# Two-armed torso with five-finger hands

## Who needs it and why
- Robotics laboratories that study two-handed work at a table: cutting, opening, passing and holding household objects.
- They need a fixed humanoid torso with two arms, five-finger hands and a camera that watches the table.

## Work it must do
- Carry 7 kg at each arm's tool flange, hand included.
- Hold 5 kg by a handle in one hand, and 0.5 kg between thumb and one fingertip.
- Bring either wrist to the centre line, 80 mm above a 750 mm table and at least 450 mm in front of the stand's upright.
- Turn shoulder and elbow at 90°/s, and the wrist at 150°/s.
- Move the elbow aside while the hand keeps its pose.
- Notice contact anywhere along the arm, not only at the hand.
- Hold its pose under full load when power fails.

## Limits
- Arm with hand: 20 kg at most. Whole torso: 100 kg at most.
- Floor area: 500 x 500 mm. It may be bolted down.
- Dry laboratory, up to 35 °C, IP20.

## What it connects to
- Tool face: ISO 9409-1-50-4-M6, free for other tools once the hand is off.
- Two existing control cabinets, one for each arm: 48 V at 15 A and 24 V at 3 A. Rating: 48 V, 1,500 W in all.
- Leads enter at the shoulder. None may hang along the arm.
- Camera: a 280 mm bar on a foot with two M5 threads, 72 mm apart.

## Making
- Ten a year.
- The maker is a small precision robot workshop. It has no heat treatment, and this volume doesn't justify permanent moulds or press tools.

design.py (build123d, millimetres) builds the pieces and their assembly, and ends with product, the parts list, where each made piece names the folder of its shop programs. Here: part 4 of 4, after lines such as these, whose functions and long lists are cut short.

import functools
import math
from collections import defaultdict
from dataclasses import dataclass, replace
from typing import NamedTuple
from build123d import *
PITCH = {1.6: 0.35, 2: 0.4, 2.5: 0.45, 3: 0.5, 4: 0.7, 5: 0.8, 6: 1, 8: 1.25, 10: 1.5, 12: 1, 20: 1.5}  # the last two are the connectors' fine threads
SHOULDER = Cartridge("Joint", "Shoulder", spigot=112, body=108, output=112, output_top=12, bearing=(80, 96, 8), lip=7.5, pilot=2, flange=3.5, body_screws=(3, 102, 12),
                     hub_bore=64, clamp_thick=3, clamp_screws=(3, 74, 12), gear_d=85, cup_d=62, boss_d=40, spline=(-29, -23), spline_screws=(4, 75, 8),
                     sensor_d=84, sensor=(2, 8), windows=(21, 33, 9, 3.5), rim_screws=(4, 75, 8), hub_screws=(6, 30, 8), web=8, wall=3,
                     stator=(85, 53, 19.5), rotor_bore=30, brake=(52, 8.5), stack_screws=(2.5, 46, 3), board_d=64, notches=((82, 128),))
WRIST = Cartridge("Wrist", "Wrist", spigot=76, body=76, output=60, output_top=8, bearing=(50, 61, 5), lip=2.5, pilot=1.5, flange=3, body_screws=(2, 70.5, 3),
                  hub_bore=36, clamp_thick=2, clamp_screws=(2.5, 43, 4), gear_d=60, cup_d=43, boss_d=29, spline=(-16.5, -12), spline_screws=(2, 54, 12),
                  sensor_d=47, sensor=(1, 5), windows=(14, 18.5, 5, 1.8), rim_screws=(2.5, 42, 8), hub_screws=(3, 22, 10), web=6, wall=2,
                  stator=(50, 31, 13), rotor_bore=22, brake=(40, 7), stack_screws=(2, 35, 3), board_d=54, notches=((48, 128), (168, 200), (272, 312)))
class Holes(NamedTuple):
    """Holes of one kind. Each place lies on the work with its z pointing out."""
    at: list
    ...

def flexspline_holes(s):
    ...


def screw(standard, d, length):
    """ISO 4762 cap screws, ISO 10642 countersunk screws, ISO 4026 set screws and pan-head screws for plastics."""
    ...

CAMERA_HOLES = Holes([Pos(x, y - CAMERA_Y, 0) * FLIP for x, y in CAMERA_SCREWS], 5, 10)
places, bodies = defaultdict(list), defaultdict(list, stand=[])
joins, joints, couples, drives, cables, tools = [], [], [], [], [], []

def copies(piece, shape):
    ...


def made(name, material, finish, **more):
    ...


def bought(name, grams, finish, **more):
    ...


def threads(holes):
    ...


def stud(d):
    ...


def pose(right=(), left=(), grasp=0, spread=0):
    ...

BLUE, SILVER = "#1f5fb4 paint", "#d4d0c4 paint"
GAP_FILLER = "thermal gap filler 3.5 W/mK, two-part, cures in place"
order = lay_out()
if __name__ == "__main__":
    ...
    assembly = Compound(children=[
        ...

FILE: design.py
        *copies("Cap screw M6x30", screw("ISO4762", 6, 30)),  # Cap screw M6x30
        *copies("Cap screw M8x20", screw("ISO4762", 8, 20)),  # Cap screw M8x20
        *copies("Cap screw M10x40", screw("ISO4762", 10, 40)),  # Cap screw M10x40
        *copies("Sunk screw M1.6x5", screw("ISO10642", 1.6, 5)),  # Sunk screw M1.6x5
        *copies("Sunk screw M2x6", screw("ISO10642", 2, 6)),  # Sunk screw M2x6
        *copies("Sunk screw M2x8", screw("ISO10642", 2, 8)),  # Sunk screw M2x8
        *copies("Sunk screw M2x10", screw("ISO10642", 2, 10)),  # Sunk screw M2x10
        *copies("Sunk screw M2x12", screw("ISO10642", 2, 12)),  # Sunk screw M2x12
        *copies("Sunk screw M2.5x6", screw("ISO10642", 2.5, 6)),  # Sunk screw M2.5x6
        *copies("Sunk screw M3x8", screw("ISO10642", 3, 8)),  # Sunk screw M3x8
        *copies("Sunk screw M6x16", screw("ISO10642", 6, 16)),  # Sunk screw M6x16
        *copies("Sunk screw M6x30", screw("ISO10642", 6, 30)),  # Sunk screw M6x30
        *copies("Sunk screw M10x35", screw("ISO10642", 10, 35)),  # Sunk screw M10x35
        *copies("Set screw M2x2.5", screw("ISO4026", 2, 2.5)),  # Set screw M2x2.5
        *copies("Set screw M2x4", screw("ISO4026", 2, 4)),  # Set screw M2x4
        *copies("Tapping screw 2.2x6.5", screw("TAPPING", 2.2, 6.5)),  # Tapping screw 2.2x6.5
        *copies("Tapping screw 2.9x13", screw("TAPPING", 2.9, 13)),  # Tapping screw 2.9x13
    ])

    product = {
        "name": "Two-arm torso with five-finger hands",
        "yearly": 10,
        "pieces": {
            **made("Foot plate", "mild steel S235", "dark grey paint"),
            **made("Column", "aluminium 6063-T6", "aluminium"),
            **made("Column cap", "aluminium 6061-T6", "aluminium"),
            **made("Head plate", "aluminium 6061-T6", "aluminium"),
            **made("Right shoulder plate", "aluminium 6061-T6", "aluminium"),
            **made("Left shoulder plate", "aluminium 6061-T6", "aluminium"),
            **made("Post clamp", "aluminium 6061-T6", "aluminium"),
            **made("Post cap", "aluminium 6061-T6", "aluminium"),
            **made("Post", "aluminium 6063-T6", "aluminium"),
            **made("Camera bracket", "aluminium 6061-T6", "black paint"),
            # The four castings are heat-treated to T6
            **made("Arm base", "aluminium A356", BLUE),
            **made("Curved link", "aluminium A356", BLUE),
            **made("Forearm link", "aluminium A356", BLUE),
            **made("Wrist ball", "aluminium A356", SILVER),
            **made("Joint cap", "PA12", SILVER),
            **made("Forearm cover", "PA12", BLUE),
            **made("Wrist cover", "PA12", SILVER),
            **made("Seam ring", "PA12", "white plastic", flexible=True),
            **made("Tool flange", "aluminium 7075-T6", "dark grey anodised aluminium"),
            **made("Joint bearing housing", "aluminium 7075-T6", "aluminium"),
            **made("Joint output ring", "aluminium 7075-T6", "aluminium"),
            **made("Joint clamp ring", "aluminium 7075-T6", "aluminium"),
            **made("Joint torque sensor", "aluminium 7075-T6", "aluminium"),
            **made("Joint motor shaft", "alloy steel 42CrMo4", "steel"),
            **made("Joint centre tube", "stainless steel 304", "stainless steel"),
            **made("Joint board carrier", "aluminium 6061-T6", "aluminium"),
            **made("Joint drive board", "FR4", "green plastic"),
            **made("Wrist bearing housing", "aluminium 7075-T6", "aluminium"),
            **made("Wrist output ring", "aluminium 7075-T6", "aluminium"),
            **made("Wrist clamp ring", "aluminium 7075-T6", "aluminium"),
            **made("Wrist torque sensor", "aluminium 7075-T6", "aluminium"),
            **made("Wrist motor shaft", "alloy steel 42CrMo4", "steel"),
            **made("Wrist centre tube", "stainless steel 304", "stainless steel"),
            **made("Wrist board carrier", "aluminium 6061-T6", "aluminium"),
            **made("Wrist drive board", "FR4", "green plastic"),
            **made("Shoulder motor housing", "aluminium 7075-T6", "aluminium"),
            **made("Shoulder end shield", "aluminium 7075-T6", "aluminium"),
            **made("Elbow motor housing", "aluminium 7075-T6", "aluminium"),
            **made("Elbow end shield", "aluminium 7075-T6", "aluminium"),
            **made("Wrist motor housing", "aluminium 7075-T6", "aluminium"),
            **made("Wrist end shield", "aluminium 7075-T6", "aluminium"),
            **made("Wrist centring ring", "aluminium 7075-T6", "aluminium"),
            **made("Hand adapter", "aluminium 6061-T6", "dark grey anodised aluminium"),
            **made("Right palm frame", "aluminium 6061-T6", "aluminium"),
            **made("Right thumb block", "aluminium 6061-T6", "aluminium"),
            **made("Right back shell", "PA12", SILVER),
            **made("Right palm shell", "PA12", SILVER),
            **made("Right thumb shell", "PA12", SILVER),
            **made("Left palm frame", "aluminium 6061-T6", "aluminium"),
            **made("Left thumb block", "aluminium 6061-T6", "aluminium"),
            **made("Left back shell", "PA12", SILVER),
            **made("Left palm shell", "PA12", SILVER),
            **made("Left thumb shell", "PA12", SILVER),
            **made("Finger base", "aluminium 7075-T6", "aluminium"),
            **made("Sensor yoke", "aluminium 7075-T6", "aluminium"),
            **made("First phalanx", "aluminium 7075-T6", SILVER),
            **made("Phalanx cover", "aluminium 7075-T6", SILVER),
            **made("Middle phalanx", "aluminium 7075-T6", SILVER),
            **made("Middle cheek", "aluminium 7075-T6", SILVER),
            **made("End bracket", "aluminium 7075-T6", "aluminium"),
            **made("Fingertip", "aluminium 7075-T6", SILVER),
            **made("Input pulley", "aluminium 7075-T6", "aluminium"),
            **made("Output pulley", "aluminium 7075-T6", "aluminium"),
            **made("Bevel pulley", "aluminium 7075-T6", "aluminium"),
            **made("Wire pulley", "aluminium 7075-T6", "aluminium"),
            **made("Cross shaft", "phosphor bronze", "bronze"),
            **made("Fingertip pad", "rubber NBR", "dark grey rubber"),
            **made("Grip pad", "rubber NBR", "dark grey rubber"),
            **made("Palm board", "FR4", "green plastic"),
            **made("Finger base board", "FR4", "green plastic"),
            **made("Finger board", "FR4", "green plastic"),
            "Joint cross-roller outer ring": bought("cross-roller bearing RA8008, 80 x 96 x 8", 58, "steel"),
            "Joint cross-roller inner ring": bought("cross-roller bearing RA8008, 80 x 96 x 8", 52, "steel"),
            "Joint brake": bought("spring-applied brake 12 V 6 W 1.2 Nm", 85, "blackened steel"),
            "Joint brake disc": bought("spring-applied brake 12 V 6 W 1.2 Nm", 15, "steel"),
            "Joint encoder head": bought("dual magnetic encoder head 3.3 V, 51 mm", 10, "black plastic"),
            "Joint gap filler": bought(GAP_FILLER, 7, "light blue rubber", material="silicone"),
            "Joint foot filler": bought(GAP_FILLER, 1.2, "light blue rubber", material="silicone"),
            "Wrist cross-roller outer ring": bought("cross-roller bearing CRBT505, 50 x 61 x 5", 16, "steel"),
            "Wrist cross-roller inner ring": bought("cross-roller bearing CRBT505, 50 x 61 x 5", 16, "steel"),
            "Wrist brake": bought("spring-applied brake 12 V 4 W 0.3 Nm", 35, "blackened steel"),
            "Wrist brake disc": bought("spring-applied brake 12 V 4 W 0.3 Nm", 8, "steel"),
            "Wrist encoder head": bought("dual magnetic encoder head 3.3 V, 40 mm", 5, "black plastic"),
            "Wrist gap filler": bought(GAP_FILLER, 4.6, "light blue rubber", material="silicone"),
            "Wrist foot filler": bought(GAP_FILLER, 1.1, "light blue rubber", material="silicone"),
            "Shoulder stator": bought("frameless motor 85 x 19.5, 48 V 430 W 1.4 Nm", 290, "copper"),
            "Shoulder rotor": bought("frameless motor 85 x 19.5, 48 V 430 W 1.4 Nm", 80, "steel"),
            "Elbow stator": bought("frameless motor 70 x 19.5, 48 V 270 W 0.74 Nm", 180, "copper"),
            "Elbow rotor": bought("frameless motor 70 x 19.5, 48 V 270 W 0.74 Nm", 50, "steel"),
            "Wrist stator": bought("frameless motor 50 x 13, 48 V 145 W 0.28 Nm", 68, "copper"),
            "Wrist rotor": bought("frameless motor 50 x 13, 48 V 145 W 0.28 Nm", 19, "steel"),
            "Joint circular spline": bought("strain wave gear set, 85 mm, 160:1", 125, "steel"),
            "Joint flexspline": bought("strain wave gear set, 85 mm, 160:1", 85, "steel", threads=threads(flexspline_holes(SHOULDER))),
            "Joint wave generator": bought("strain wave gear set, 85 mm, 160:1", 120, "steel"),
            "Forearm circular spline": bought("strain wave gear set, 85 mm, 100:1", 125, "steel"),
            "Forearm flexspline": bought("strain wave gear set, 85 mm, 100:1", 85, "steel", threads=threads(flexspline_holes(SHOULDER))),
            "Forearm wave generator": bought("strain wave gear set, 85 mm, 100:1", 120, "steel"),
            "Wrist circular spline": bought("strain wave gear set, flat, 60 mm, 160:1", 45, "steel"),
            "Wrist flexspline": bought("strain wave gear set, flat, 60 mm, 160:1", 35, "steel", threads=threads(flexspline_holes(WRIST))),
            "Wrist wave generator": bought("strain wave gear set, flat, 60 mm, 160:1", 30, "steel"),
            "Shaft bearing outer ring": bought("ball bearing 6704 2RS, 20 x 27 x 4", 3, "steel"),
            "Shaft bearing inner ring": bought("ball bearing 6704 2RS, 20 x 27 x 4", 3, "steel"),
            "Fork bearing outer ring": bought("ball bearing MR106, 6 x 10 x 2.5", 0.3, "steel"),
            "Fork bearing inner ring": bought("ball bearing MR106, 6 x 10 x 2.5", 0.3, "steel"),
            "Middle bearing outer ring": bought("ball bearing MR85, 5 x 8 x 2", 0.15, "steel"),
            "Middle bearing inner ring": bought("ball bearing MR85, 5 x 8 x 2", 0.15, "steel"),
            "End bearing outer ring": bought("ball bearing MR63, 3 x 6 x 2", 0.1, "steel"),
            "End bearing inner ring": bought("ball bearing MR63, 3 x 6 x 2", 0.1, "steel"),
            "Shaft seal": bought("shaft seal G 20 x 26 x 4", 1.8, "black rubber", material="rubber NBR"),
            "Motor encoder ring": bought("magnetic encoder ring 20 x 28", 3, "blackened steel"),
            "Link encoder ring": bought("absolute magnetic encoder ring 14 x 28", 5, "blackened steel"),
            "Strain gauge": bought("foil strain gauge half bridge 350 ohm", 0.02, "orange plastic"),
            "Power socket": bought("circular power connector M20, 8 poles, 20 A", 45, "nickel", threads=stud(20)),
            "Power plug": bought("circular power connector M20, 8 poles, 20 A", 140, "nickel"),
            "Data socket": bought("circular data connector M12, 4 poles", 10, "nickel", threads=stud(12)),
            "Data plug": bought("circular data connector M12, 4 poles", 20, "nickel"),
            "Earth lug": bought("serrated ring terminal M4", 1, "brass"),
            "Camera foot": bought("depth camera, USB, 12 V", 130, "black plastic", threads=threads(CAMERA_HOLES)),
            "Depth camera": bought("depth camera, USB, 12 V", 430, "black plastic"),
            "Slot nut": bought("slot nut 8 M8", 11, "zinc steel", threads=threads(Holes([Location()], 8, 6.5))),
            "Flange dowel": {"bought": "ISO2338 6x12"},  # of tolerance h8, to slip into the flange
            "End shaft": {"bought": "ISO2338 3x24"},
            "Yoke pin": {"bought": "ISO2338 2.5x16"},
            "Finger motor": bought("flat brushless motor 21.2 x 10.4, 9 V 3 W, with Hall sensors", 9, "steel"),
            "Finger motor rotor": bought("flat brushless motor 21.2 x 10.4, 9 V 3 W, with Hall sensors", 6, "steel"),
            "Base gear case": bought("miniature strain wave reducer 20 x 13.4, 100:1, long shafts", 10, "steel"),
            "Base gear flexspline": bought("miniature strain wave reducer 20 x 13.4, 100:1, long shafts", 2.5, "steel"),
            "Base gear wave generator": bought("miniature strain wave reducer 20 x 13.4, 100:1, long shafts", 2.5, "steel"),
            "Phalanx gear case": bought("miniature strain wave reducer 20 x 13.4, 100:1, short shafts", 10, "steel"),
            "Phalanx gear flexspline": bought("miniature strain wave reducer 20 x 13.4, 100:1, short shafts", 2.5, "steel"),
            "Phalanx gear wave generator": bought("miniature strain wave reducer 20 x 13.4, 100:1, short shafts", 2.5, "steel"),
            "Input bevel": bought("hardened mitre gear, module 0.5, 18 teeth, with hub", 1.8, "steel"),
            "Driven bevel": bought("hardened mitre gear, module 0.5, 18 teeth, with flats", 0.9, "steel"),
            "Idler bevel": bought("hardened mitre gear, module 0.5, 18 teeth, bushed", 0.7, "steel"),
            "Motor belt A": bought("toothed belt, pitch 1.25, 69 teeth, 2 wide, steel cord", 0.1, "black rubber", material="TPU"),
            "Output belt A": bought("toothed belt, pitch 1.25, 71 teeth, 3 wide, steel cord", 0.2, "black rubber", material="TPU"),
            "Motor belt B": bought("toothed belt, pitch 1.25, 51 teeth, 2 wide, steel cord", 0.1, "black rubber", material="TPU"),
            "Output belt B": bought("toothed belt, pitch 1.25, 94 teeth, 3 wide, steel cord", 0.2, "black rubber", material="TPU"),
            "Phalanx belt": bought("toothed belt, pitch 1.25, 55 teeth, 2 wide, steel cord", 0.1, "black rubber", material="TPU"),
            "Coupling wires": bought("steel wire rope 0.4, pair with end crimps", 0.1, "steel"),
            "Motor pulley": bought("flanged toothed pulley, pitch 1.25, 10 teeth", 0.05, "aluminium"),
            "Tension roller": bought("flanged track roller 4 mm on an eccentric stud", 0.3, "steel"),
            "Potentiometer": bought("hollow-shaft potentiometer 10k", 0.3, "black plastic"),
            "Potentiometer wiper": bought("hollow-shaft potentiometer 10k", 0.1, "white plastic"),
            "Hall sensor": bought("linear Hall sensor SOT-23", 0.02, "black plastic"),
            "Hall magnet": bought("ring magnet 3 x 9, diametric", 1.3, "nickel"),
            "Board spacer": bought("nylon spacer 2.2 x 4 x 4", 0.05, "white plastic"),
            "Thermal pad": bought("self-adhesive thermal pad 3 W/mK, 19 x 9 x 4.5, pressed to 4", 2, "black rubber", material="silicone"),
            "Knife handle": bought("plastic kitchen knife", 40, "white plastic", prop=True),
            "Knife blade": bought("plastic kitchen knife", 10, "#f0706a plastic", prop=True),
            "Cable tie": bought("hook-and-loop cable tie, 22 wide", 3, "white plastic"),
            "Lead grommet": bought("cable grommet 2.7 x 3.5", 0.03, "black rubber", material="silicone"),
            "Cap screw M1.6x4": {"bought": "ISO4762 M1.6x4", "finish": "zinc steel"},
            "Cap screw M1.6x10": {"bought": "ISO4762 M1.6x10", "finish": "zinc steel"},
            "Cap screw M2x6": {"bought": "ISO4762 M2x6", "finish": "zinc steel"},
            "Cap screw M2x8": {"bought": "ISO4762 M2x8", "finish": "zinc steel"},
            "Cap screw M2x10": {"bought": "ISO4762 M2x10", "finish": "zinc steel"},
            "Cap screw M2x16": {"bought": "ISO4762 M2x16", "finish": "zinc steel"},
            "Cap screw M2x20": {"bought": "ISO4762 M2x20", "finish": "zinc steel"},
            "Cap screw M2.5x8": {"bought": "ISO4762 M2.5x8", "finish": "zinc steel"},
            "Cap screw M2.5x16": {"bought": "ISO4762 M2.5x16", "finish": "zinc steel"},
            "Cap screw M2.5x22": {"bought": "ISO4762 M2.5x22", "finish": "zinc steel"},
            "Cap screw M3x8": {"bought": "ISO4762 M3x8", "finish": "zinc steel"},
            "Cap screw M3x10": {"bought": "ISO4762 M3x10", "finish": "zinc steel"},
            "Cap screw M4x8": {"bought": "ISO4762 M4x8", "finish": "zinc steel"},
            "Cap screw M4x10": {"bought": "ISO4762 M4x10", "finish": "zinc steel"},
            "Cap screw M4x12": {"bought": "ISO4762 M4x12", "finish": "zinc steel"},
            "Cap screw M5x16": {"bought": "ISO4762 M5x16", "finish": "zinc steel"},
            "Cap screw M5x55": {"bought": "ISO4762 M5x55", "finish": "zinc steel"},
            "Cap screw M6x12": {"bought": "ISO4762 M6x12", "finish": "zinc steel"},
            "Cap screw M6x30": {"bought": "ISO4762 M6x30", "finish": "zinc steel"},
            "Cap screw M8x20": {"bought": "ISO4762 M8x20", "finish": "zinc steel"},
            "Cap screw M10x40": {"bought": "ISO4762 M10x40", "finish": "zinc steel"},
            "Sunk screw M1.6x5": bought("countersunk screw M1.6 x 5", 0.1, "steel", threads=[{"male": True, "d": 1.6, "pitch": PITCH[1.6], "from": [0, 0, -1], "to": [0, 0, -5]}]),
            "Sunk screw M2x6": {"bought": "ISO10642 M2x6", "finish": "zinc steel"},
            "Sunk screw M2x8": {"bought": "ISO10642 M2x8", "finish": "zinc steel"},
            "Sunk screw M2x10": {"bought": "ISO10642 M2x10", "finish": "zinc steel"},
            "Sunk screw M2x12": {"bought": "ISO10642 M2x12", "finish": "zinc steel"},
            "Sunk screw M2.5x6": {"bought": "ISO10642 M2.5x6", "finish": "zinc steel"},
            "Sunk screw M3x8": {"bought": "ISO10642 M3x8", "finish": "zinc steel"},
            "Sunk screw M6x16": {"bought": "ISO10642 M6x16", "finish": "zinc steel"},
            "Sunk screw M6x30": {"bought": "ISO10642 M6x30", "finish": "zinc steel"},
            "Sunk screw M10x35": {"bought": "ISO10642 M10x35", "finish": "zinc steel"},
            "Set screw M2x2.5": {"bought": "ISO4026 M2x2.5", "finish": "zinc steel"},
            "Set screw M2x4": {"bought": "ISO4026 M2x4", "finish": "zinc steel"},
            "Tapping screw 2.2x6.5": {"bought": "TAPPING 2.2x6.5", "finish": "zinc steel"},
            "Tapping screw 2.9x13": {"bought": "TAPPING 2.9x13", "finish": "zinc steel"},
        },
        "bodies": bodies, "joins": joins, "joints": joints, "couples": couples, "drives": drives,
        "tools": tools,  # each arm carries 7 kg at its flange, of which the hand takes about 1.5
        # Rails, from each arm's cabinet through the power plug. The cabinet holds mains, fuses, braking chopper and the two-channel stop button,
        # which opens the 48 V and 24 V contactors, so that the brakes close:
        #   48 V, 15 A, of which the controllers let each arm take 685 W: the bridges of the seven drive boards, from board to board by the power lead; the wrist boards take 6.5 A of it
        #   12 V, 1 A: made from it on each drive board, for the gate drivers and the brake
        #   24 V, 2.7 A: through the same lead to the palm board
        #   9 V, 5 A: from the palm board's converter to the five finger base boards, and on to the finger boards; a chopper on the palm board takes what braking motors feed back
        #   3.3 V: made on the boards for controllers, encoders, potentiometers and gauges
        # Arm motor, brake, encoder head and torque gauges: a lead each to the joint's drive board; the data lead runs beside the power lead, and is terminated in the cabinet and on the palm board.
        # Finger base motors and potentiometers: leads to the finger base board. Third motor, Hall sensor and gauges: leads to the finger board.
        # Depth camera: its own USB and 12 V lead. The power plug's shell earths each base, and a strap on screws of its own bonds the base to the stand.
        # Leads are threaded with bare crimps, which then go into their plugs; the cores of a lead are drawn as one, and the plugs on the boards are left off
        "cables": cables,
        "order": order,
        "show": [
            {"move": pose((8, -8, -10, -8, 25, 15, 35), (-8, 8, 8, 10, 12, -12, 20), -20, 5), "seconds": 1.4},
            {"move": pose((14, -12, -14, -10, 35, 20, 60), (-14, 14, 12, 14, 18, -18, 30), 26), "seconds": 1.2},
            {"move": pose((8, -6, -8, -18, 28, 8, 50), grasp=26), "seconds": 0.8},
            {"move": pose((16, -14, -16, -6, 38, 24, 62), grasp=26), "seconds": 0.8},
            {"move": pose((8, -6, -8, -18, 28, 8, 50), grasp=-15), "seconds": 0.8},
            {"move": pose((0,) * 7, (0,) * 7), "seconds": 1.4}],
        "stands": False, "mounted": ["Foot plate-1"],
        # Two arms of 16 kg and two hands of 1.5 kg; the 54 kg of foot, column, plates and head are an estimate.
        "spec": {"grams": 89000, "volts": 48, "watts": 1500, "ip": 20, "mates": [["Tool flange-1", "PCD 50"], ["Tool flange-2", "PCD 50"]]},
    }
